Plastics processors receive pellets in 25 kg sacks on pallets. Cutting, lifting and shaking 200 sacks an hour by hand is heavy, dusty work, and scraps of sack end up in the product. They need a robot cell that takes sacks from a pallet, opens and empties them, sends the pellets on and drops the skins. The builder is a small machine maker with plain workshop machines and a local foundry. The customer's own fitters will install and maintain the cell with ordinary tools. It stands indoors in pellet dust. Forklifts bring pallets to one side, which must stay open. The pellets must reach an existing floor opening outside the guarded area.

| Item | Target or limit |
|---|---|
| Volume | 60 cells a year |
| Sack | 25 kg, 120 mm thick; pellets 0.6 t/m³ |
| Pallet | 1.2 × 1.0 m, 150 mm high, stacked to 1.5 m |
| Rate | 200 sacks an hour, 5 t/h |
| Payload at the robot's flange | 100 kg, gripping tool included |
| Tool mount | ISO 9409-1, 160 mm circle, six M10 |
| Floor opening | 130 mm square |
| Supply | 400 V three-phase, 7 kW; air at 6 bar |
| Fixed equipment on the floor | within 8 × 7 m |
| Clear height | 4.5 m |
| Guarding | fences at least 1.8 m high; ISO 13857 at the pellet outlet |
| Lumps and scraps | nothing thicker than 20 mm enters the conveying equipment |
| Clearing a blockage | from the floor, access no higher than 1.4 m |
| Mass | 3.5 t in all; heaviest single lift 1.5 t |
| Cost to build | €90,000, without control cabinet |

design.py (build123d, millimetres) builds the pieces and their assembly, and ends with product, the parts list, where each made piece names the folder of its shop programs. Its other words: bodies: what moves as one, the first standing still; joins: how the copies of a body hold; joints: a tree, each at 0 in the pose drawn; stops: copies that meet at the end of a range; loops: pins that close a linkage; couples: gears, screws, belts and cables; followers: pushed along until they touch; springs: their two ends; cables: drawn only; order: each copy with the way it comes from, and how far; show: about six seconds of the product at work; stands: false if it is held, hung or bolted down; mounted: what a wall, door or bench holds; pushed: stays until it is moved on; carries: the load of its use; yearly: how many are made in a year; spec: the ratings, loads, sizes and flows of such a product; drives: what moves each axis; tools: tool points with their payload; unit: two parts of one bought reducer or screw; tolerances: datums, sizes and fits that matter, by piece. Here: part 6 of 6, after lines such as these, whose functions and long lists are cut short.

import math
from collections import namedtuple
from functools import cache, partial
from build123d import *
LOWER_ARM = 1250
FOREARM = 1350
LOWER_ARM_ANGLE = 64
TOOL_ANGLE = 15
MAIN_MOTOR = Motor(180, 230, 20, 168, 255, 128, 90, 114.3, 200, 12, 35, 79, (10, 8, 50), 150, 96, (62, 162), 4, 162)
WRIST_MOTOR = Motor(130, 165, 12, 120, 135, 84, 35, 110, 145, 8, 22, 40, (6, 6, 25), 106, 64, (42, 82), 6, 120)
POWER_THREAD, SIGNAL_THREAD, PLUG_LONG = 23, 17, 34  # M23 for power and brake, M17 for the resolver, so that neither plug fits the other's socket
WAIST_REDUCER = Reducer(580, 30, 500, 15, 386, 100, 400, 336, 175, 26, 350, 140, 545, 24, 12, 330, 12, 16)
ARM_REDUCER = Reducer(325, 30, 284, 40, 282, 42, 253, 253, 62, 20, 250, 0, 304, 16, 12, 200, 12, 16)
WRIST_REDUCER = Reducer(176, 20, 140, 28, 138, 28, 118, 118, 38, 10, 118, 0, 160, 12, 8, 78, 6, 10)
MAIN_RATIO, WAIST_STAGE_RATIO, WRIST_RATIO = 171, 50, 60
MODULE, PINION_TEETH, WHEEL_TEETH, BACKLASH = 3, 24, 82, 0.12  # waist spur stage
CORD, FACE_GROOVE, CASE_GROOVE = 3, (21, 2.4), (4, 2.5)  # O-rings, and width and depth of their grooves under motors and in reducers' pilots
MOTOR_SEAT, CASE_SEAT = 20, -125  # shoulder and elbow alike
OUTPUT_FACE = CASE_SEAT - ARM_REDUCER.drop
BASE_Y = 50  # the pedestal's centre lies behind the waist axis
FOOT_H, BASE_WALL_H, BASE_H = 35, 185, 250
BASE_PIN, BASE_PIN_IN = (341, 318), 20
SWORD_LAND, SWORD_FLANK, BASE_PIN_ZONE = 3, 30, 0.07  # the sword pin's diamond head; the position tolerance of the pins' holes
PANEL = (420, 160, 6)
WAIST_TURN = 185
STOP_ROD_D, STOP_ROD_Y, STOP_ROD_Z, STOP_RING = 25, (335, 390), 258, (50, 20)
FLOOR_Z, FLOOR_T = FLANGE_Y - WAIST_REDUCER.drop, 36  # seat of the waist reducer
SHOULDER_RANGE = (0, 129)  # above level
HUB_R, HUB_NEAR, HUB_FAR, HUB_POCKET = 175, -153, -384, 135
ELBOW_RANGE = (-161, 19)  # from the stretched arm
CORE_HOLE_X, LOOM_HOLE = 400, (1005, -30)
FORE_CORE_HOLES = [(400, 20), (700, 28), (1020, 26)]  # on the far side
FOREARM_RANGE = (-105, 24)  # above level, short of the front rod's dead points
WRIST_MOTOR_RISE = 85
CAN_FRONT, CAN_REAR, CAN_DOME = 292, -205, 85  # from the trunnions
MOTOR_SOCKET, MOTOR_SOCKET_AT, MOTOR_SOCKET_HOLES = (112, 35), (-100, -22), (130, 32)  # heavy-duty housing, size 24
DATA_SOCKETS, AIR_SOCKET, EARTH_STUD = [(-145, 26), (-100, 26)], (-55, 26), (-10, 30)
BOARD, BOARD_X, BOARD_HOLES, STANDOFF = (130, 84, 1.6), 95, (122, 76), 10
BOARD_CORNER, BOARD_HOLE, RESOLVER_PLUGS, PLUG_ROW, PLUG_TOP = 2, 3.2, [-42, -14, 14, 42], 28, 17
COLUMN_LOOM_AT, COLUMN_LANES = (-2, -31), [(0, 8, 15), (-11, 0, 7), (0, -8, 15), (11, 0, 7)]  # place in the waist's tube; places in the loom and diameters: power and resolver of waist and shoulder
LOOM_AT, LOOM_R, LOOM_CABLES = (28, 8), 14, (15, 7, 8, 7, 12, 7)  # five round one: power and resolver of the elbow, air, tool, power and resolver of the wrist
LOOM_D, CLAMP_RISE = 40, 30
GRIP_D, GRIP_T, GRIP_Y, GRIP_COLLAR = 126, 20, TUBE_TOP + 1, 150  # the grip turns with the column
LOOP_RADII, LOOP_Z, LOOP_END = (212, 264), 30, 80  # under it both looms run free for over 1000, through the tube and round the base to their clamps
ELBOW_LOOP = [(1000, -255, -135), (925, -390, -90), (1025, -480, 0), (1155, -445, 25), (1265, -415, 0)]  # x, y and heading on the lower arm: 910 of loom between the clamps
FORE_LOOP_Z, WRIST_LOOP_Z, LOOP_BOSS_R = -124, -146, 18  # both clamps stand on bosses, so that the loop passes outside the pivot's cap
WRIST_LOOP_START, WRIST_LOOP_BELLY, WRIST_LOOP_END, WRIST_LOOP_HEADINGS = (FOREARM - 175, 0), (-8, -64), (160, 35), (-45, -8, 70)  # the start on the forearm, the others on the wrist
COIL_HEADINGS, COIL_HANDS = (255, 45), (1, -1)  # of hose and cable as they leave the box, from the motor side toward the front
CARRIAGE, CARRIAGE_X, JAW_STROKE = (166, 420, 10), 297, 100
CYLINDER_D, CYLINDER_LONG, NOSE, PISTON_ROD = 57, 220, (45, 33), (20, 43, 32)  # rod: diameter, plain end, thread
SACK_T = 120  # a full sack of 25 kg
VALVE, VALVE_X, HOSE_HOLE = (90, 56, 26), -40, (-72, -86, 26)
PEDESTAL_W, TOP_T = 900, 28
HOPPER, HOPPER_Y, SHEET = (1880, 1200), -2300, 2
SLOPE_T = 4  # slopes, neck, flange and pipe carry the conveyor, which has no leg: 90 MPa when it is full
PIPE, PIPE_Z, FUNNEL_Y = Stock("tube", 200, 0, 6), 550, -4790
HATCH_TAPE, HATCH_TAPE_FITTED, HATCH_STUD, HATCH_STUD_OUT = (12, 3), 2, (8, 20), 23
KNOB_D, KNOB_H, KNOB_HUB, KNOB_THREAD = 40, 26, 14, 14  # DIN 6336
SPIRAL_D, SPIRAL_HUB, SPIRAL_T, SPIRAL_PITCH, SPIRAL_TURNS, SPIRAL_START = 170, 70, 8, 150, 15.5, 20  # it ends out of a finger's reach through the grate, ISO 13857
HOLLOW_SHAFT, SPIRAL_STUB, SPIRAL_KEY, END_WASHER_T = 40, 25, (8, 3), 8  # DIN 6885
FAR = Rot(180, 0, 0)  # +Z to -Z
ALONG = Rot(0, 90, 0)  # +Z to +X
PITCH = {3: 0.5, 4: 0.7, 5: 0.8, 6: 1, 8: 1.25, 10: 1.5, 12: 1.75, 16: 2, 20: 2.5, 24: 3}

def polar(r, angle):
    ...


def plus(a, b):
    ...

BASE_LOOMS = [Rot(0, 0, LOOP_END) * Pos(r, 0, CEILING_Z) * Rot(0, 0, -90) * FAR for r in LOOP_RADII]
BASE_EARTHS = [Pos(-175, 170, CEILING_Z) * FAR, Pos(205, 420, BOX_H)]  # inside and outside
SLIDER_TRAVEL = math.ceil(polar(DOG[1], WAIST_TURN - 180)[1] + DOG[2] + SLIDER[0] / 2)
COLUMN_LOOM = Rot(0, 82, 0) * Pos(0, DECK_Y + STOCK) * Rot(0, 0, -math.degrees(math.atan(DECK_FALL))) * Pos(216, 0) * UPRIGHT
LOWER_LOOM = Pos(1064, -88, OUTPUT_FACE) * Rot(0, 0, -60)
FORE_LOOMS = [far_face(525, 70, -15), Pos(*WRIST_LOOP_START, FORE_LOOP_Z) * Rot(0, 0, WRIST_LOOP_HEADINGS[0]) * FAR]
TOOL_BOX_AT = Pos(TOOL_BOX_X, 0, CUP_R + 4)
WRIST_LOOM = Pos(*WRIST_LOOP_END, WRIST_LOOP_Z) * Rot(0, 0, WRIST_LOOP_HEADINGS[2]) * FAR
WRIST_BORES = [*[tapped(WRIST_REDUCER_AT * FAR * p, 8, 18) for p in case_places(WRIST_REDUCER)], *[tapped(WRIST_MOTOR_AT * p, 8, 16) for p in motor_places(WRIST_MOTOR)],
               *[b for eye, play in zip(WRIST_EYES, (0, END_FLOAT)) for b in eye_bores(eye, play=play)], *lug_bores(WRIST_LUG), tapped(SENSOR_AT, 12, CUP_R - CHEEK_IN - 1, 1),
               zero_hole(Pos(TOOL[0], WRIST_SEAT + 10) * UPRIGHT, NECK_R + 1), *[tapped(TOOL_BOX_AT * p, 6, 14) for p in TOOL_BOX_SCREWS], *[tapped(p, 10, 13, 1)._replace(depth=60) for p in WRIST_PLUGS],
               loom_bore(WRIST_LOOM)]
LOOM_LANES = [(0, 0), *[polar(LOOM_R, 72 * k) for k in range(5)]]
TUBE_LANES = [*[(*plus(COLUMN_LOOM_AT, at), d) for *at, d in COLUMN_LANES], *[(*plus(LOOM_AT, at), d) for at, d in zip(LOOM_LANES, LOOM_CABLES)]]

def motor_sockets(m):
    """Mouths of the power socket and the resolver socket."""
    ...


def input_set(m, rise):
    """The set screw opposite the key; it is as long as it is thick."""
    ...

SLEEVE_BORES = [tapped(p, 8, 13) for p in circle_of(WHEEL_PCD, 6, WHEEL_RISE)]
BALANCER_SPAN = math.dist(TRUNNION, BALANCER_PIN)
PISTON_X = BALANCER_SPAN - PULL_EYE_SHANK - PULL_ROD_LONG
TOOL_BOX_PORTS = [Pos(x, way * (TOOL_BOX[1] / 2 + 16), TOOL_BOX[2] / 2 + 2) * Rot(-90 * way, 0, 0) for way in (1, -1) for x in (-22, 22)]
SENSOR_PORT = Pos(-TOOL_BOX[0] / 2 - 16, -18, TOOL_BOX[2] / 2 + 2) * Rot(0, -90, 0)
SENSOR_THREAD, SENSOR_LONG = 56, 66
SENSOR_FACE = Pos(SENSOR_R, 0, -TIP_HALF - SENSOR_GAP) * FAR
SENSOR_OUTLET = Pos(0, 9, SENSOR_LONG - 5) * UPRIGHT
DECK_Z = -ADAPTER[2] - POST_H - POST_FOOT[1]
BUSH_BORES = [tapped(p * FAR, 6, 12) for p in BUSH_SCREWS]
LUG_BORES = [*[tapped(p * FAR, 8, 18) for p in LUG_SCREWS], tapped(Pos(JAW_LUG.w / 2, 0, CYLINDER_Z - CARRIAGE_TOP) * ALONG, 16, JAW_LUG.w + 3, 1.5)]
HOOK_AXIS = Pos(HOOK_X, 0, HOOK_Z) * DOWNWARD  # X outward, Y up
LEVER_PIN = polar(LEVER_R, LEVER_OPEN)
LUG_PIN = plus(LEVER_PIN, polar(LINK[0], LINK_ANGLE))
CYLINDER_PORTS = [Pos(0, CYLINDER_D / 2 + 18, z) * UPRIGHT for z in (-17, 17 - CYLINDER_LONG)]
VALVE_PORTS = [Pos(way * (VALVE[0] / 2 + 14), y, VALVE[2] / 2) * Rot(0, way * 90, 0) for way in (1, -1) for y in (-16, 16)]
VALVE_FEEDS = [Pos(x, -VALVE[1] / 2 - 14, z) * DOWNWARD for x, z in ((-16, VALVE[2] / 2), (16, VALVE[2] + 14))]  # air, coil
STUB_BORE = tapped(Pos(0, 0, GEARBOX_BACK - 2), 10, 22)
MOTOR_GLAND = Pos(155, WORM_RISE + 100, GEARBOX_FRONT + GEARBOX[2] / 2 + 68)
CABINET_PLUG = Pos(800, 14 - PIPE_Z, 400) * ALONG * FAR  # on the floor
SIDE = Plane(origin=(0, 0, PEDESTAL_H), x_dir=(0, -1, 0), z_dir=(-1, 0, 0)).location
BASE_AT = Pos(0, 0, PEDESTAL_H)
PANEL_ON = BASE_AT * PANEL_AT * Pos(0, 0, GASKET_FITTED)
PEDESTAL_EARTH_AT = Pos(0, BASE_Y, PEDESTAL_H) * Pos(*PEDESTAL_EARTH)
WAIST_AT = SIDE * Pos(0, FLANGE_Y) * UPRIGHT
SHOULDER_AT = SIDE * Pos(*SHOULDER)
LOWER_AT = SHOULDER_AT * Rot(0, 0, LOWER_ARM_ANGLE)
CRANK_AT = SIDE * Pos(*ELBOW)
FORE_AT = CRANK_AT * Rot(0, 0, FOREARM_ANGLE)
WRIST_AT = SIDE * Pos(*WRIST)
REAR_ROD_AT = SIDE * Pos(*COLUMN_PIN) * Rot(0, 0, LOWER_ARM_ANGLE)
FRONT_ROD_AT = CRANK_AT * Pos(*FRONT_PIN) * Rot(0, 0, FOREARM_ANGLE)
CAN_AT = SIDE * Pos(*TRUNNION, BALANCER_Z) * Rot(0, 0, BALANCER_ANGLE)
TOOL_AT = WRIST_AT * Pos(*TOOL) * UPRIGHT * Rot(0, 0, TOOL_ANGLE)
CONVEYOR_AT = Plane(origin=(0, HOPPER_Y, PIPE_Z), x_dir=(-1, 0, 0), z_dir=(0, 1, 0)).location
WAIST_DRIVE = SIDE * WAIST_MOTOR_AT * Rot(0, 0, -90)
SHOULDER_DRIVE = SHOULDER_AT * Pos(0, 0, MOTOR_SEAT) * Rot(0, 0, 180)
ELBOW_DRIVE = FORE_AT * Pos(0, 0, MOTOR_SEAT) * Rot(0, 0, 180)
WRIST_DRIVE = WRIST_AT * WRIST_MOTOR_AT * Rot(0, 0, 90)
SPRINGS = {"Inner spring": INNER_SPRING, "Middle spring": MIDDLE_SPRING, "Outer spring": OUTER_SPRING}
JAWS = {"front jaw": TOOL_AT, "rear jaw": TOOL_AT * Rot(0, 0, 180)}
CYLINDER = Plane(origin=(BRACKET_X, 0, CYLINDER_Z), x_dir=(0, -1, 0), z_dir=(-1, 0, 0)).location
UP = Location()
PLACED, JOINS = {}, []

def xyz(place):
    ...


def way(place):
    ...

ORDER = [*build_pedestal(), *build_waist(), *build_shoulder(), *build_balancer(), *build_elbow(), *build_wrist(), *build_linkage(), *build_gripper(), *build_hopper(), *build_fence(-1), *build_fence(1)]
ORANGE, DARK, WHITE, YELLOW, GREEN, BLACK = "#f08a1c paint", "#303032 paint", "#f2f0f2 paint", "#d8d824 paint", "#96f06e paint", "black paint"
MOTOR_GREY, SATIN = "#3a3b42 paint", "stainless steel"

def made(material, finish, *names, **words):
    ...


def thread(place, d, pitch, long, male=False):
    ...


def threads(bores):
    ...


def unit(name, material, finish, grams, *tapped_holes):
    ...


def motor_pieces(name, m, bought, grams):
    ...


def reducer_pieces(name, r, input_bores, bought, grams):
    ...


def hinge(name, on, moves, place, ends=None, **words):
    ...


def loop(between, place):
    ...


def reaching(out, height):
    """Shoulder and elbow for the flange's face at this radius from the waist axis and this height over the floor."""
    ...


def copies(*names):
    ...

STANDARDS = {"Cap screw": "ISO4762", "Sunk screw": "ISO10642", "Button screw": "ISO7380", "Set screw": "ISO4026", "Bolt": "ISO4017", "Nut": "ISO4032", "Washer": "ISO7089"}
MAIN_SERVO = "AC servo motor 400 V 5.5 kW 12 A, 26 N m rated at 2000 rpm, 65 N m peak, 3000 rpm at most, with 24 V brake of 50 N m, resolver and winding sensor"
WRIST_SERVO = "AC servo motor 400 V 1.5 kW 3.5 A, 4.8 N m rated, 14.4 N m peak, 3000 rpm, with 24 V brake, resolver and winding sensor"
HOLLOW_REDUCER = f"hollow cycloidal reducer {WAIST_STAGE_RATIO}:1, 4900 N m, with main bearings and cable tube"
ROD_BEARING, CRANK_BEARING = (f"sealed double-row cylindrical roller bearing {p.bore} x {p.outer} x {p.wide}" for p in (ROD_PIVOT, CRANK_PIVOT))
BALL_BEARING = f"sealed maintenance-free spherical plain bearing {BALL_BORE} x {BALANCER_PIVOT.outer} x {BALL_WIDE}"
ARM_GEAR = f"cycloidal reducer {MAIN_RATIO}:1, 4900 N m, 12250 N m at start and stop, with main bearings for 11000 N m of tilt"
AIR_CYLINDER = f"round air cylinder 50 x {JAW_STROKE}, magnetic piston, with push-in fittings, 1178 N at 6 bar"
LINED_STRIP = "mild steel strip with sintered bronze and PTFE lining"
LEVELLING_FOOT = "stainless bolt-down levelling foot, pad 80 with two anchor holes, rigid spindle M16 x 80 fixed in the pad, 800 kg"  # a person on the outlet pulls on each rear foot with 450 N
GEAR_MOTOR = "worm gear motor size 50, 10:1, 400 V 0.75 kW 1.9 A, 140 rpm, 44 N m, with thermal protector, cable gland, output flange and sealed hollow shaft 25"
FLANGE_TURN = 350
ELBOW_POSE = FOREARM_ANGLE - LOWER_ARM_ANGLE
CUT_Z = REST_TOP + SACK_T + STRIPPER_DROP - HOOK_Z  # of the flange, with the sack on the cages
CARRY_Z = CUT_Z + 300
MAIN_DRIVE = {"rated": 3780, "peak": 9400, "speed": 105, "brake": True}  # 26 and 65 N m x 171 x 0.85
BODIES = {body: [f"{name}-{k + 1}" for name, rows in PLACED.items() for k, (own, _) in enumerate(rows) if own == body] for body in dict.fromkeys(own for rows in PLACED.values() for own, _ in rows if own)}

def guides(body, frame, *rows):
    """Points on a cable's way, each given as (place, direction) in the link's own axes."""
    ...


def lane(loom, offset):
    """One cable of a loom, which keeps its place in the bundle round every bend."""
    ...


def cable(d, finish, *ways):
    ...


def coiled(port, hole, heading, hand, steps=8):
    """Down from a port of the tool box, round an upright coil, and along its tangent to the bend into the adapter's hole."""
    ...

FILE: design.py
def wiring():
    """The harness."""
    x, z, down = (1, 0, 0), (0, 0, 1), (0, 0, -1)
    base, column, lower, fore, wrist = (partial(guides, *link) for link in (("base", BASE_AT), ("column", SIDE), ("lower arm", LOWER_AT), ("forearm", FORE_AT), ("wrist", WRIST_AT)))
    clamped = lambda body, place: guides(body, place, ((0, 0, CLAMP_RISE), x))
    out_of, into = (lambda body, place, along=along: guides(body, place, ((0, 0, 0), along)) for along in (z, down))
    panel = lambda u, v, deep: PANEL_ON * Pos(u, v, -deep) * FAR
    neck = 20 - PANEL[2]

    def waist(socket, k):
        """From the panel to the loom's clamp, free round the base and up the tube, to the grip on the column."""
        outer = k < len(COLUMN_LANES)
        (u, v), r = (COLUMN_LOOM_AT if outer else LOOM_AT), LOOP_RADII[outer]
        loom = [*base(((-50, r + 20, 46), (1, -0.5, 0))), *clamped("base", BASE_AT * BASE_LOOMS[outer]),
                *base(*[((*polar(r, angle), LOOP_Z), (*polar(1, angle - 90), 0)) for angle in (20, -45)], ((95, 28 - r, LOOP_Z), (-1, 0, 0)), ((LOOP_RADII[0] + LOOM_AT[0] - r, -118, LOOP_Z), (0, 1, 0)), ((u, v, FLOOR_Z), z)),
                *guides("column", BASE_AT, ((u, v, GRIP_Y), z), ((u, v, GRIP_Y + GRIP_T), z))]
        across = base(((socket.position.X - 70, 375, 70), (-1, -0.3, -0.3))) if socket.position.X > 0 else []
        return [*out_of("base", socket), *across, *base(((-105 - 7 * k, 335 - 3 * k, 56), (0, -1, -0.4))), *lane(loom[::-1], (TUBE_LANES[k][0] - u, TUBE_LANES[k][1] - v))[::-1]]

    slack = lower(*[((u, v, OUTPUT_FACE + CLAMP_RISE), (*polar(1, heading), 0)) for u, v, heading in ELBOW_LOOP])
    to_forearm = [*column(((6, 472, -100), (0.2, -0.1, -1))), *clamped("column", SIDE * COLUMN_LOOM), *column(((150, 470, -400), (0.6, 0.5, -0.6)), ((280, 615, -470), (0.7, 0.7, 0))),
                  *lower(((0, 0, HUB_FAR - 6), z), ((100, 0, -295), x), ((420, 0, -290), x), ((880, -20, -250), x), ((*LOOM_HOLE, -198), (0.7, -0.2, 0.7))),
                  *clamped("lower arm", LOWER_AT * LOWER_LOOM), *slack, *clamped("forearm", FORE_AT * FORE_LOOMS[0]), *fore(((*FORE_CORE_HOLES[1], -88), (0.45, 0, 0.85)))]
    to_wrist = [*to_forearm, *fore(((820, 28, -14), x), ((900, 28, -14), x), ((*FORE_CORE_HOLES[2], -63), (0.6, 0.1, -0.8)), ((1100, 36, -150), (1, -0.1, -0.5))), *clamped("forearm", FORE_AT * FORE_LOOMS[1]),
                *wrist(((*WRIST_LOOP_BELLY, (FORE_LOOP_Z + WRIST_LOOP_Z) / 2 - CLAMP_RISE), (*polar(1, WRIST_LOOP_HEADINGS[1]), 0))), *clamped("wrist", WRIST_AT * WRIST_LOOM), *wrist(((167, 80, -173), (-0.1, 1, 0.15)), ((147, 135, -109), (0.08, 0, 1)))]
    arm = lambda socket, k: [*waist(socket, len(COLUMN_LANES) + k), *lane(to_wrist if k > 1 else to_forearm, LOOM_LANES[k])]

    power = [panel(MOTOR_SOCKET_AT[0] + 22 * k - 40, MOTOR_SOCKET_AT[1], neck - 2) for k in range(5)]
    signal = [panel(BOARD_X + x, -PLUG_ROW, PLUG_TOP) for x in RESOLVER_PLUGS]
    plugs = [[into(body, at * s * Pos(0, 0, PLUG_LONG)) for s in motor_sockets(m)]
             for body, m, at in (("column", MAIN_MOTOR, WAIST_DRIVE), ("column", MAIN_MOTOR, SHOULDER_DRIVE), ("forearm", MAIN_MOTOR, ELBOW_DRIVE), ("wrist", WRIST_MOTOR, WRIST_DRIVE))]
    ports = [WRIST_AT * TOOL_BOX_AT * p for p in TOOL_BOX_PORTS]
    feeds, outlets = ([TOOL_AT * Pos(VALVE_X, 0, DECK_Z) * p for p in row] for row in (VALVE_FEEDS, VALVE_PORTS))
    thick, thin, air, earth, tag = "black rubber", "dark grey plastic", "black plastic", "#9ac832 plastic", Pos(6, 0, 2)
    cables = [cable(COLUMN_LANES[0][2], thick, waist(power[0], 0), column(((25, 470, 56), z), ((29, 530, 135), (0, 1, 0.1))), plugs[0][0]),
              cable(COLUMN_LANES[1][2], thin, waist(signal[0], 1), column(((36, 448, 48), z), ((50, 490, 160), (0, 1, 0.4)), ((34, 600, 180), (-0.15, 1, 0))), plugs[0][1]),
              cable(COLUMN_LANES[2][2], thick, waist(power[1], 2), column(((58, 474, 48), (0.5, 0.2, 1)), ((280, 555, 80), (1, 0.4, 0))), plugs[1][0]),
              cable(COLUMN_LANES[3][2], thin, waist(signal[1], 3), column(((46, 490, 45), (0.5, 0.2, 1)), ((250, 545, 120), (1, 0.6, 0.6))), plugs[1][1]),
              cable(LOOM_CABLES[0], thick, arm(power[2], 0), fore(((645, 14, 8), (-1, 0, 0)), ((455, 10, -10), (-1, 0, 0)), ((385, 6, 30), (-0.6, -0.1, 1)), ((270, -30, 85), (-1, -0.5, 0)), ((65, -108, 80), (-1, -0.1, 0))), plugs[2][0]),
              cable(LOOM_CABLES[1], thin, arm(signal[2], 1), fore(((645, 42, 8), (-1, 0, 0)), ((455, 28, -10), (-1, 0, 0)), ((388, 22, 30), (-0.6, -0.1, 1)), ((270, -25, 100), (-1, -0.5, 0)), ((40, -150, 130), (-1, -0.1, 0.2)), ((-38, -122, 185), (-0.3, 0.5, 1))), plugs[2][1]),
              cable(LOOM_CABLES[4], thick, arm(power[3], 4), plugs[3][0]), cable(LOOM_CABLES[5], thin, arm(signal[3], 5), plugs[3][1]),
              cable(6, thin, out_of("base", panel(*DATA_SOCKETS[0], neck)), base(((-20, 380, 120), x)), into("base", panel(BOARD_X + RESOLVER_PLUGS[0], PLUG_ROW, PLUG_TOP))),
              cable(6, thin, out_of("base", panel(*plus(DATA_SOCKETS[0], (0, 7)), neck)), base(((-20, 368, 108), x)), into("base", panel(BOARD_X + RESOLVER_PLUGS[3], PLUG_ROW, PLUG_TOP))),
              cable(4, earth, out_of("base", power[4]), into("base", panel(EARTH_STUD[0], EARTH_STUD[1] - 6, 2))),
              cable(4, earth, out_of("base", power[4]), base(((-120, 390, 100), (-1, -0.3, 0)), ((-185, 260, 66), (0, -1, 0))), into("base", BASE_AT * BASE_EARTHS[0] * tag)),
              cable(4, earth, out_of("base", BASE_AT * BASE_EARTHS[1] * tag), base(((280, 435, 150), (0.3, 0.1, -1))), into("base", PEDESTAL_EARTH_AT * tag)),
              cable(5, thin, out_of("wrist", WRIST_AT * SENSOR_FACE * SENSOR_OUTLET), wrist(((80, -50, -124), (0.2, -1, 0.2)), ((95, -80, -85), z), ((100, -80, 95), z)), into("wrist", WRIST_AT * TOOL_BOX_AT * SENSOR_PORT))]
    for k, (d, finish, socket) in enumerate(((LOOM_CABLES[2], air, panel(*AIR_SOCKET, neck)), (LOOM_CABLES[3], thin, panel(*DATA_SOCKETS[1], neck)))):
        cables += [cable(d, finish, arm(socket, 2 + k), wrist(((146 - 8 * k, 146 - 14 * k, 40), z), ((185 - 20 * k, 130 - 15 * k, 125), (0.6, -0.8, 0.5))), into("wrist", ports[1 - k])),
                   cable(d, finish, coiled(ports[2 + k].position, (TOOL_AT * Pos(HOSE_HOLE[0] + 9 * k - 4, HOSE_HOLE[1])).position, COIL_HEADINGS[k], COIL_HANDS[k]), into("gripper", feeds[k]))]
    for k, end in enumerate(JAWS.values()):
        for outlet, port, over in zip(outlets[2 * k:2 * k + 2], CYLINDER_PORTS, ((270, 0), (450, 12 - 24 * k))):
            cables.append(cable(8, air, out_of("gripper", outlet), guides("gripper", end, ((*over, DECK_Z + 13), x)), into("gripper", end * CYLINDER * port)))
    floor = guides("base", CONVEYOR_AT, ((200, 50, 400), (0.3, -1, 0)), ((450, 5 - PIPE_Z, 400), x))
    return [*cables, cable(9, thick, out_of("base", CONVEYOR_AT * MOTOR_GLAND), floor, into("base", CONVEYOR_AT * CABINET_PLUG * Pos(0, 0, PLUG_LONG)))]


# Supply: the cabinet (400 V three-phase, 7 kVA, 25 A fuses, two-channel stop circuit) plugs in at the base's panel. Its four servo drives trip on current and on winding temperature.
#   Drive rails, 400 V: motor socket (40 A poles) to waist, shoulder and elbow motors (12 A, 30 A peak, 4 x 4 mm2) and the wrist motor (3.5 A, 11 A peak, 4 x 1.5 mm2).
#   Brake rail, 24 V 4 A: the cabinet's brake output, on two cores of each motor cable; the brakes close when a stop cuts the drives.
#   Logic rail, 24 V 0.2 A: data socket to the resolver board, which makes 12 and 5 V, has a tracking converter for each of the four resolvers, reads their fault outputs and the winding sensors, and reports on RS-485.
#   Monitor rail, 24 V 0.05 A: its own cores of that socket to the board's second channel, which has its own fuse, 5 V, controller and RS-485 pair, and works out each angle from the raw sine and cosine.
#   Tool rail, 24 V 1 A: tool socket to the tool box, the valve's two coils and the wrist's limit sensor, whose two outputs go back into the stop circuit.
#   Air, 6 bar: coupling to tool box, valve and both cylinders.
#   Conveyor rail, 400 V 1.9 A: the cabinet's motor breaker and contactor, which a stop opens, through plug and cable (4 x 1.5 mm2) to the gear motor's terminal box.
#   Earth: from the motor socket to the studs of panel and base, a strap from base to pedestal, and a core in each motor cable; the gear motor's core earths the hopper.
#   The fences stand inside the arm's reach. The cabinet's safe zone monitor keeps the gripper off them; it compares the two channels, and opens the stop circuit when they differ or one falls silent.
#   The cabinet, its cables, the light curtains across the fences' two openings and the level, stack and cylinder sensors are left to the site
CABLES = wiring()
product = {
    "name": "Bag unpacking robot cell",
    "yearly": 60,
    "pieces": {
        **made("ductile iron", DARK, "Base"),
        **made("aluminium A356", ORANGE, "Column", "Lower arm", "Forearm", "Bell crank", "Rear rod", "Front rod", "Balancer can"),  # the foundry heat-treats them to T6
        **made("aluminium A356", ORANGE, "Wrist housing", threads=threads(b for b in WRIST_BORES if b.tap)),
        **made("aluminium 6061-T6", ORANGE, "Pivot cap", "Crank cap"),
        **made("alloy steel 42CrMo4", "blackened steel", "Pivot pin", "Crank pin", "Balancer pin", "Tool flange"),
        **made("steel C45", "blackened steel", "Pivot washer", "Crank washer", "Pull eye", "Piston", "Spring seat", "Centring ring", "Stop slider"),
        **made("steel C45", ORANGE, "Stop post"),
        **made("steel C45", "chrome", "Pull rod"),
        **made("case-hardening steel 16MnCr5", "steel", "Waist pinion", "Waist wheel"),
        **made("phosphor bronze", "bronze", "Rod guide"),
        **made("spring steel", "blackened steel", *SPRINGS),  # 51CrV4, hot-coiled, set and shot-peened; 670 MPa at most, of 785
        **made("mild steel S235", ORANGE, "Balancer cover", "Cover boss", "Shoulder cover", "Elbow cover"),
        **made("rubber NBR", "black rubber", "Panel gasket"),
        **made("mild steel S235", DARK, "Connector panel"),
        **made("FR4", "green", "Resolver board"),
        **made("aluminium 6061-T6", "aluminium", "Adapter plate", "Gripper post", "Cross beam"),
        **made("aluminium 6061-T6", GREEN, "Gripper deck", "Carriage", "Stripper bar"),
        **made("aluminium 6061-T6", "black anodised aluminium", "Long beam", "Shaft support", "Cylinder bracket", "Post foot", "Hanger", "Hanger pad", "Hook bar"),
        **made("stainless steel 304", SATIN, "Hook lever", "Hook link", "Link lug"),
        **made("aluminium 6061-T6", "black anodised aluminium", "Jaw lug", threads=threads(LUG_BORES)),
        **made("hardened shaft steel", "steel", "Guide shaft", "Stop rod"),
        **made("mild steel S235", WHITE, "Foot plate", "Pedestal leg", "Pedestal rail", "Pedestal top", "Gusset"),
        **made("stainless steel 304", SATIN, "Neck", "Long slope", "Short slope", "Front wall", "Side wall", "Rear wall", "Stand leg", "Leg cap", "Leg plate", "Long stand rail", "Short stand rail", "Outlet flange",
               "Inlet elbow", "Outlet elbow", "Pipe", "Shaft tube", "Drive plate", "Outlet grate", "Dust stub", "Cutter hub", "Bearer", "Cutter post", "Rest end", "Rest rod", "Rim rail", "Funnel foot", "Funnel side",
               "Long rim strip", "Short rim strip", "Bearer pin", "Rest wing", "Sieve", "Sieve bar", "Spout", "Hatch slope", "Hatch cover", "Handle"),
        **made("HDPE", "white plastic", "Liner"),
        **made("stainless steel 420", SATIN, "Hook", "Blade", "Cross blade"),
        **made("mild steel S235", YELLOW, "Corner post", "Corner cap", "End post", "End cap", "Long fence rail", "Short fence rail", "Slat", "Fence foot", "Corner lug"),
        **{name: {"bought": f"{STANDARDS[kind]} {size}"} for name in PLACED for kind, _, size in [name.rpartition(" ")] if kind in STANDARDS},
        "Thin nut M16": {"bought": "ISO4035 M16x1.5"}, "Rod stud": {"bought": "ROD M20x50"}, "Sensor nut": {"bought": "ISO4035 M12x1"}, "Flange pin": {"bought": "ISO2338 10x20"},
        "Main O-ring": {"bought": f"ORING {MAIN_MOTOR.o_ring}x{CORD}"}, "Wrist O-ring": {"bought": f"ORING {WRIST_MOTOR.o_ring}x{CORD}"},
        "Wedge washer M12": unit("pair of wedge lock washers 13 x 19.5 x 2.5", "hardened steel", "zinc steel", 3),
        "Wedge washer M16": unit("pair of wedge lock washers 17 x 25.4 x 3.4", "hardened steel", "zinc steel", 7),
        "Wedge washer M20": unit("pair of wedge lock washers 21.4 x 30.7 x 3.4", "hardened steel", "zinc steel", 10),
        "End washer M10": unit("shaft end washer 10.5 x 36 x 8", "hardened steel", "zinc steel", 58),
        "End washer M12": unit("shaft end washer 13 x 45 x 6", "hardened steel", "zinc steel", 68),
        "Conveyor plug": unit("keyed M23 cable plug, 630 V 30 A, for the cabinet's socket", "brass", "black plastic", 120),
        **motor_pieces("Main motor", MAIN_MOTOR, MAIN_SERVO, (7400, 1500, 9700, 8300, 4200, 400, 350, 30)),
        **motor_pieces("Wrist motor", WRIST_MOTOR, WRIST_SERVO, (2300, 320, 2100, 1800, 900, 200, 100, 15)),
        "Brake release cap": unit(MAIN_SERVO, "aluminium", "light grey paint", 300),
        **reducer_pieces("Waist reducer", WAIST_REDUCER, SLEEVE_BORES, HOLLOW_REDUCER, (51400, 65300, 4500, 11700, 1800, 220, 14, 5500)),
        "Cable tube": unit(HOLLOW_REDUCER, "steel", "steel", 4900),
        **reducer_pieces("Arm reducer", ARM_REDUCER, [input_set(MAIN_MOTOR, MOTOR_SEAT - CASE_SEAT)], ARM_GEAR, (11100, 26800, 1900, 4500, 1060, 100, 8, 850)),
        **reducer_pieces("Wrist reducer", WRIST_REDUCER, [input_set(WRIST_MOTOR, WRIST_MOTOR_RISE)], f"cycloidal reducer {WRIST_RATIO}:1, 410 N m, with main bearings", (3000, 3060, 220, 860, 165, 15, 4, 230)),
        "Pivot inner ring": unit(ROD_BEARING, "steel", "steel", 170), "Pivot outer ring": unit(ROD_BEARING, "steel", "steel", 380),
        "Crank inner ring": unit(CRANK_BEARING, "steel", "steel", 320), "Crank outer ring": unit(CRANK_BEARING, "steel", "steel", 900),
        "Tube seal": unit("radial shaft seal 120 x 150 x 12", "rubber NBR", "black rubber", 110),
        "Ball inner ring": unit(BALL_BEARING, "steel", "steel", 240), "Ball outer ring": unit(BALL_BEARING, "steel", "steel", 180),
        "Wiper": unit("metal-cased rod wiper 40 x 50 x 7", "rubber NBR", "black rubber", 14),
        "Base pin": unit("locating pin 20 x 55, foot m6, head g6 with a taper nose, round", "hardened steel", "steel", 125),
        "Sword pin": unit("locating pin 20 x 55, foot m6, head g6 with a taper nose, relieved to a diamond with lands of 3", "hardened steel", "steel", 105),
        "Stop ring": unit("rubber ring buffer 50 x 24 x 20", "rubber NR", "black rubber", 35),
        "Rim tape": unit("self-adhesive closed-cell EPDM foam tape 12 x 4.5", "foam", "black rubber", 25),
        "Hatch tape": unit("self-adhesive closed-cell EPDM foam tape 12 x 3", "foam", "black rubber", 8),
        "Weld stud": unit("stud M8 x 20 with a plain end for welding, stainless A2", "stainless steel 304", SATIN, 6.6, thread(UP, 8, PITCH[8], HATCH_STUD[1] - SLOPE_T - 1, True)),
        "Star knob": unit("star knob 40, M8 threaded bush, DIN 6336", "pa6, glass-filled", "black plastic", 20.5, thread(FAR, 8, PITCH[8], KNOB_THREAD)),
        "Limit sensor": unit("inductive safety sensor M12x1, 24 V 20 mA, two safe outputs, PL d, with angled lead and M12 plug", "brass", "nickel", 60, thread(FAR, 12, 1, SENSOR_THREAD, True)),
        "Oil plug": unit("taper screw plug DIN906 M16x1.5, steel, hexagon socket 8", "steel", "zinc steel", 12, thread(UP, 16, 1.5, 10, True)),
        "Grease plug": unit("taper screw plug DIN906 M10x1, steel, hexagon socket 5", "steel", "zinc steel", 4, thread(UP, 10, 1, 8, True)),
        "Zero gauge": unit("zeroing gauge cartridge M16x1.5 with sprung feeler", "steel", "blackened steel", 90, thread(UP, 16, 1.5, 12, True)),
        "Short zero gauge": unit("zeroing gauge cartridge M16x1.5 with short sprung feeler", "steel", "blackened steel", 88, thread(UP, 16, 1.5, 12, True)),
        "Buffer": unit("rubber stop buffer 50 x 20, stud M10", "rubber NR", "black rubber", 90, thread(UP, 10, 1.5, 18, True)),
        "Grommet": unit("split rubber grommet for a hole of 60, bore 40", "rubber EPDM", "black rubber", 28),
        "Hose bush": unit("push-in rubber grommet for a hole of 26, 15 long", "rubber EPDM", "black rubber", 4),
        "Cable grip": unit("split rubber cable grip for a bore of 126, pierced for ten cables", "rubber EPDM", "black rubber", 270),
        "Loom clamp": unit("lined two-part hose clamp 40 on a stud M8", "steel", "zinc steel", 65, thread(UP, 8, PITCH[8], 12, True)),
        "Main motor plug": unit("keyed M23 power plug, 8 poles, 630 V 30 A, for cable of 14 to 17", "brass", "black plastic", 120, thread(UP, POWER_THREAD, 1, 10)),
        "Wrist motor plug": unit("keyed M23 power plug, 8 poles, 630 V 30 A, for cable of 9.5 to 14.5", "brass", "black plastic", 120, thread(UP, POWER_THREAD, 1, 10)),
        "Resolver plug": unit("keyed M17 signal plug, 12 poles, 60 V 3 A, for cable of 5 to 9", "brass", "black plastic", 55, thread(UP, SIGNAL_THREAD, 1, 10)),
        "Motor socket": unit("heavy-duty bulkhead socket size 24, 16 poles 690 V 40 A and 8 poles 16 A", "aluminium", "grey paint", 420),
        "Data socket": unit("keyed M23 panel socket, 12 poles 160 V 7 A, neck M25x1.5", "brass", "nickel", 70, thread(UP, 25, 1.5, 20, True)),
        "Tool socket": unit("keyed M23 panel socket, 9 poles 160 V 7 A, second coding, neck M25x1.5", "brass", "nickel", 70, thread(UP, 25, 1.5, 20, True)),
        "Socket nut": unit("lock nut M25x1.5", "brass", "nickel", 12, thread(FAR, 25, 1.5, 6)),
        "Air coupling": unit("push-in bulkhead coupling for tube 8, neck M16x1.5", "brass", "nickel", 35, thread(UP, 16, 1.5, 20, True)),
        "Earth tag": unit("ring terminal M6, 4 mm2", "copper", "tin", 1.2),
        "Lock washer": unit("toothed lock washer DIN6798 A6.4", "spring steel", "zinc steel", 0.4),
        "Standoff": unit("brass board pillar M3 x 10 with stud", "brass", "brass", 2, thread(UP, 3, 0.5, 6, True), thread(Pos(0, 0, STANDOFF), 3, 0.5, 6)),
        "Tool box": unit("junction box 90 x 64 x 45, IP65, with three M12 sockets and two air couplings", "aluminium", BLACK, 380),
        "Valve": unit("pneumatic solenoid valve 5/2, bistable, two coils 24 V DC 3 W, on a sub-base with four push-in outlets and silencers", "aluminium", BLACK, 520),
        "Ball bush": unit("housed linear ball bush 20, block 54 x 50 x 41, 882 N", "aluminium", "black anodised aluminium", 255, *threads(BUSH_BORES)),
        "Hanger bush": unit("flanged composite bush 12 x 14 x 12, flange 20", LINED_STRIP, "tin-plated steel", 4.9),
        "Link bush": unit("flanged composite bush 10 x 12 x 9, flange 18", LINED_STRIP, "tin-plated steel", 3.4),
        "Hook journal": unit("shoulder screw 12 x 20, M10, ISO 7379, 12.9", "alloy steel 12.9", "blackened steel", 40, thread(UP, 10, PITCH[10], 16, True)),
        "Link pin": unit("shoulder screw 10 x 10, M8, ISO 7379, 12.9", "alloy steel 12.9", "blackened steel", 20, thread(UP, 8, PITCH[8], 13, True)),
        "Spring pin": unit("slotted spring pin ISO 8752 4 x 30, heavy duty, stainless", "stainless spring steel", SATIN, 1.8),
        "Cylinder body": unit(AIR_CYLINDER, "stainless steel 304 and aluminium", "aluminium", 1250, thread(FAR, NOSE[0], 1.5, NOSE[1], True)),
        "Cylinder rod": unit(AIR_CYLINDER, "stainless steel", "chrome", 650, thread(Pos(0, 0, sum(PISTON_ROD[1:])), 16, 1.5, PISTON_ROD[2], True)),
        "Nose nut": unit("cylinder nose nut M45x1.5", "steel", "zinc steel", 110, thread(FAR, NOSE[0], 1.5, 10)),
        "Foot pad": unit(LEVELLING_FOOT, "stainless steel 304", SATIN, 480),

        "Foot spindle": unit(LEVELLING_FOOT, "stainless steel 304", SATIN, 190, thread(Pos(0, 0, 115), 16, 2, 80, True)),
        "Gear motor": unit(GEAR_MOTOR, "aluminium", "grey paint", 13000), "Gear motor shaft": unit(GEAR_MOTOR, "steel", "steel", 1800),
        "Spiral seal": unit("radial shaft seal with dust lip, shaft 40, bore 52, 7 wide", "rubber NBR", "black rubber", 14),
        "Pipe coupling": unit("band clamp (pipe clip) for pipe 200, 100 wide, with gasket and two bolts", "stainless steel 304", SATIN, 1500),
        "Spiral": unit(f"shaftless conveyor spiral {SPIRAL_D}, pitch {SPIRAL_PITCH}, flat 50 x {SPIRAL_T}, with hub and keyed stub {SPIRAL_STUB}", "stainless steel 304", SATIN, 25900, *threads([STUB_BORE])),
    },
    "bodies": BODIES,
    "joins": JOINS,
    "joints": [
        hinge("waist", "base", "column", WAIST_AT, (-WAIST_TURN, WAIST_TURN)),
        hinge("shoulder", "column", "lower arm", SHOULDER_AT, [end - LOWER_ARM_ANGLE for end in SHOULDER_RANGE], after={"waist": 160, "elbow": FOREARM_RANGE[0] - ELBOW_POSE}),
        # The controller keeps the forearm within FOREARM_RANGE, and past it the limit sensor opens the stop circuit and the stop post meets the front rod: the elbow reaches its stretched end
        # only with the lower arm near level, and its folded end only with the lower arm over 56 degrees. The range is given whole
        hinge("elbow", "lower arm", "forearm", FORE_AT, [end - ELBOW_POSE for end in ELBOW_RANGE]),
        hinge("pitch", "forearm", "wrist", WRIST_AT),
        hinge("flange", "wrist", "gripper", TOOL_AT, (-FLANGE_TURN - TOOL_ANGLE, FLANGE_TURN - TOOL_ANGLE)),
        hinge("bell crank", "lower arm", "crank", CRANK_AT),
        hinge("rear rod", "column", "rear rod", REAR_ROD_AT),
        hinge("front rod", "crank", "front rod", FRONT_ROD_AT),
        hinge("trunnion", "column", "can", CAN_AT),
        {"name": "balancer", "type": "slide", "on": "can", "moves": "pull rod", "at": xyz(CAN_AT), "axis": way(CAN_AT * ALONG), "range": [-22, 228]},
        hinge("waist wheel", "column", "waist wheel", WAIST_AT),
        hinge("waist rotor", "column", "waist rotor", WAIST_DRIVE),
        hinge("shoulder rotor", "column", "shoulder rotor", SHOULDER_DRIVE),
        hinge("elbow rotor", "forearm", "elbow rotor", ELBOW_DRIVE),
        hinge("wrist rotor", "wrist", "wrist rotor", WRIST_DRIVE),
        *[{"name": jaw, "type": "slide", "on": "gripper", "moves": jaw, "at": xyz(at * CYLINDER), "axis": way(at * CYLINDER), "range": [0, JAW_STROKE]} for jaw, at in JAWS.items()],
        *[hinge(jaw.replace("jaw", "hooks"), "gripper", jaw.replace("jaw", "hooks"), at * HOOK_AXIS) for jaw, at in JAWS.items()],
        *[hinge(jaw.replace("jaw", "link"), jaw, jaw.replace("jaw", "link"), at * HOOK_AXIS * Pos(*LUG_PIN)) for jaw, at in JAWS.items()],
        hinge("conveyor", "base", "spiral", CONVEYOR_AT),
        {"name": "waist stop", "type": "slide", "on": "base", "moves": "stop slider", "at": xyz(BASE_AT * Pos(0, STOP_ROD_Y[0], STOP_ROD_Z)), "axis": [1, 0, 0], "range": [-SLIDER_TRAVEL, SLIDER_TRAVEL]},
    ],
    "stops": [*[{"joint": jaw, "at": end, "between": [f"Cylinder rod-{k}", f"Cylinder body-{k}"]} for k, jaw in enumerate(JAWS, 1) for end in (0, JAW_STROKE)],
              *[{"joint": "waist stop", "at": end * SLIDER_TRAVEL, "between": ["Stop slider-1", f"Stop ring-{k}"]} for k, end in enumerate((-1, 1), 1)]],
    "followers": [{"joint": "waist stop", "between": ["Stop slider-1", "Column-1"], "pushed": True}],
    "loops": [loop(["rear rod", "crank"], REAR_ROD_AT * Pos(LOWER_ARM, 0)), loop(["front rod", "wrist"], FRONT_ROD_AT * Pos(FOREARM, 0)),
              {**loop(["pull rod", "lower arm"], CAN_AT * Pos(BALANCER_SPAN, 0)), "type": "ball"},
              *[loop([jaw.replace("jaw", "link"), jaw.replace("jaw", "hooks")], at * HOOK_AXIS * Pos(*LEVER_PIN)) for jaw, at in JAWS.items()]],
    "couples": [
        {"follows": "waist wheel", "drive": "waist", "ratio": WAIST_STAGE_RATIO, "between": ["Waist reducer sleeve-1", "Waist reducer crank-1"], "unit": True},
        {"follows": "waist rotor", "drive": "waist wheel", "ratio": -WHEEL_TEETH / PINION_TEETH, "between": ["Waist pinion-1", "Waist wheel-1"]},
        {"follows": "shoulder rotor", "drive": "shoulder", "ratio": MAIN_RATIO, "between": ["Arm reducer input-1", "Arm reducer crank-1"], "unit": True},
        {"follows": "elbow rotor", "drive": "elbow", "ratio": -MAIN_RATIO, "between": ["Arm reducer input-2", "Arm reducer crank-4"], "unit": True},
        {"follows": "wrist rotor", "drive": "flange", "ratio": WRIST_RATIO, "between": ["Wrist reducer input-1", "Wrist reducer crank-1"], "unit": True},
    ],
    "springs": [{"copy": f"{name}-1", "from": ["pull rod", xyz(CAN_AT * Pos(PISTON_X + s.seat, 0))], "to": ["can", xyz(CAN_AT * Pos(CAN_FRONT - s.seat, 0))]} for name, s in SPRINGS.items()],
    "drives": [
        *[{"joint": joint, "by": [f"Main motor stator-{k}", f"Main motor rotor-{k}"], **MAIN_DRIVE} for k, joint in enumerate(("waist", "shoulder", "elbow"), 1)],
        {"joint": "flange", "by": ["Wrist motor stator-1", "Wrist motor rotor-1"], "rated": 245, "peak": 730, "speed": 300, "brake": True},
        *[{"joint": jaw, "by": [f"Cylinder body-{k}", f"Cylinder rod-{k}"], "rated": 820, "peak": 1178, "speed": 300} for k, jaw in enumerate(JAWS, 1)],  # one valve works both
        {"joint": "conveyor", "by": ["Gear motor-1", "Gear motor shaft-1"], "rated": 44, "peak": 88, "speed": 840},  # 8 t of pellets an hour
    ],
    "tools": [{"on": "Tool flange-1", "at": xyz(TOOL_AT), "payload_kg": 100}],  # the gripper counts toward it
    "carries": [{"on": copies("Hook"), "newtons": 500}, {"on": copies("Rest rod")[-2:], "newtons": 500}],  # a sack of 25 kg, snatched or dropped
    "tolerances": {name: {"general": "ISO 2768-mK", "features": [{"at": [sx * BASE_PIN[0], y, z], "size": "H7", "position": BASE_PIN_ZONE} for sx in (-1, 1)]}
                   for name, y, z in (("Base", -BASE_PIN[1], FOOT_H / 2), ("Pedestal top", -BASE_PIN[1] - BASE_Y, TOP_T - BASE_PIN_IN / 2))},
    "cables": CABLES,
    "order": ORDER,
    "show": [
        {"move": {"waist": 160, "flange": -TOOL_ANGLE, **reaching(2000, CARRY_Z)}, "seconds": 2},  # over the pallet
        {"move": reaching(2000, 1100), "seconds": 1},  # the stripper bars lie on a sack
        {"move": {"front jaw": JAW_STROKE, "rear jaw": JAW_STROKE}, "seconds": 0.4},  # the hooks swing through its top
        {"move": reaching(-HOPPER_Y, CARRY_Z), "seconds": 1},
        {"move": {"waist": 0, "flange": 90 - TOOL_ANGLE}, "seconds": 2},
        {"move": reaching(-HOPPER_Y, CUT_Z), "seconds": 0.5},  # down over the blades, onto the cages
        {"move": {"conveyor": 420, **reaching(-HOPPER_Y, CARRY_Z)}, "seconds": 0.5},
        {"move": {"conveyor": 750, "flange": 60, **reaching(-HOPPER_Y, CARRY_Z - SACK_T)}, "seconds": 0.4},  # shake
        {"move": {"conveyor": 1080, "flange": 90, **reaching(-HOPPER_Y, CARRY_Z)}, "seconds": 0.4},
        {"move": {"conveyor": 1920, "waist": -70, "flange": 0}, "seconds": 1},
        {"move": {"conveyor": 2250, "front jaw": 0, "rear jaw": 0}, "seconds": 0.4},  # the empty sack drops
        {"move": {"conveyor": 3090, "waist": 0, "shoulder": 0, "elbow": 0}, "seconds": 1},
    ],
    "stands": False,
    # Foot plates, feet and funnel take the site's anchors, the funnel over an opening in the floor.
    "mounted": copies("Foot plate", "Foot pad", "Funnel foot", "Fence foot"),
    "spec": {"grams": 3080000, "volts": 400, "watts": 7000},  # the arm's 1200 kg; gripper 55, pedestal 420, hopper with conveyor 300 and fences 1100 kg are estimates
}
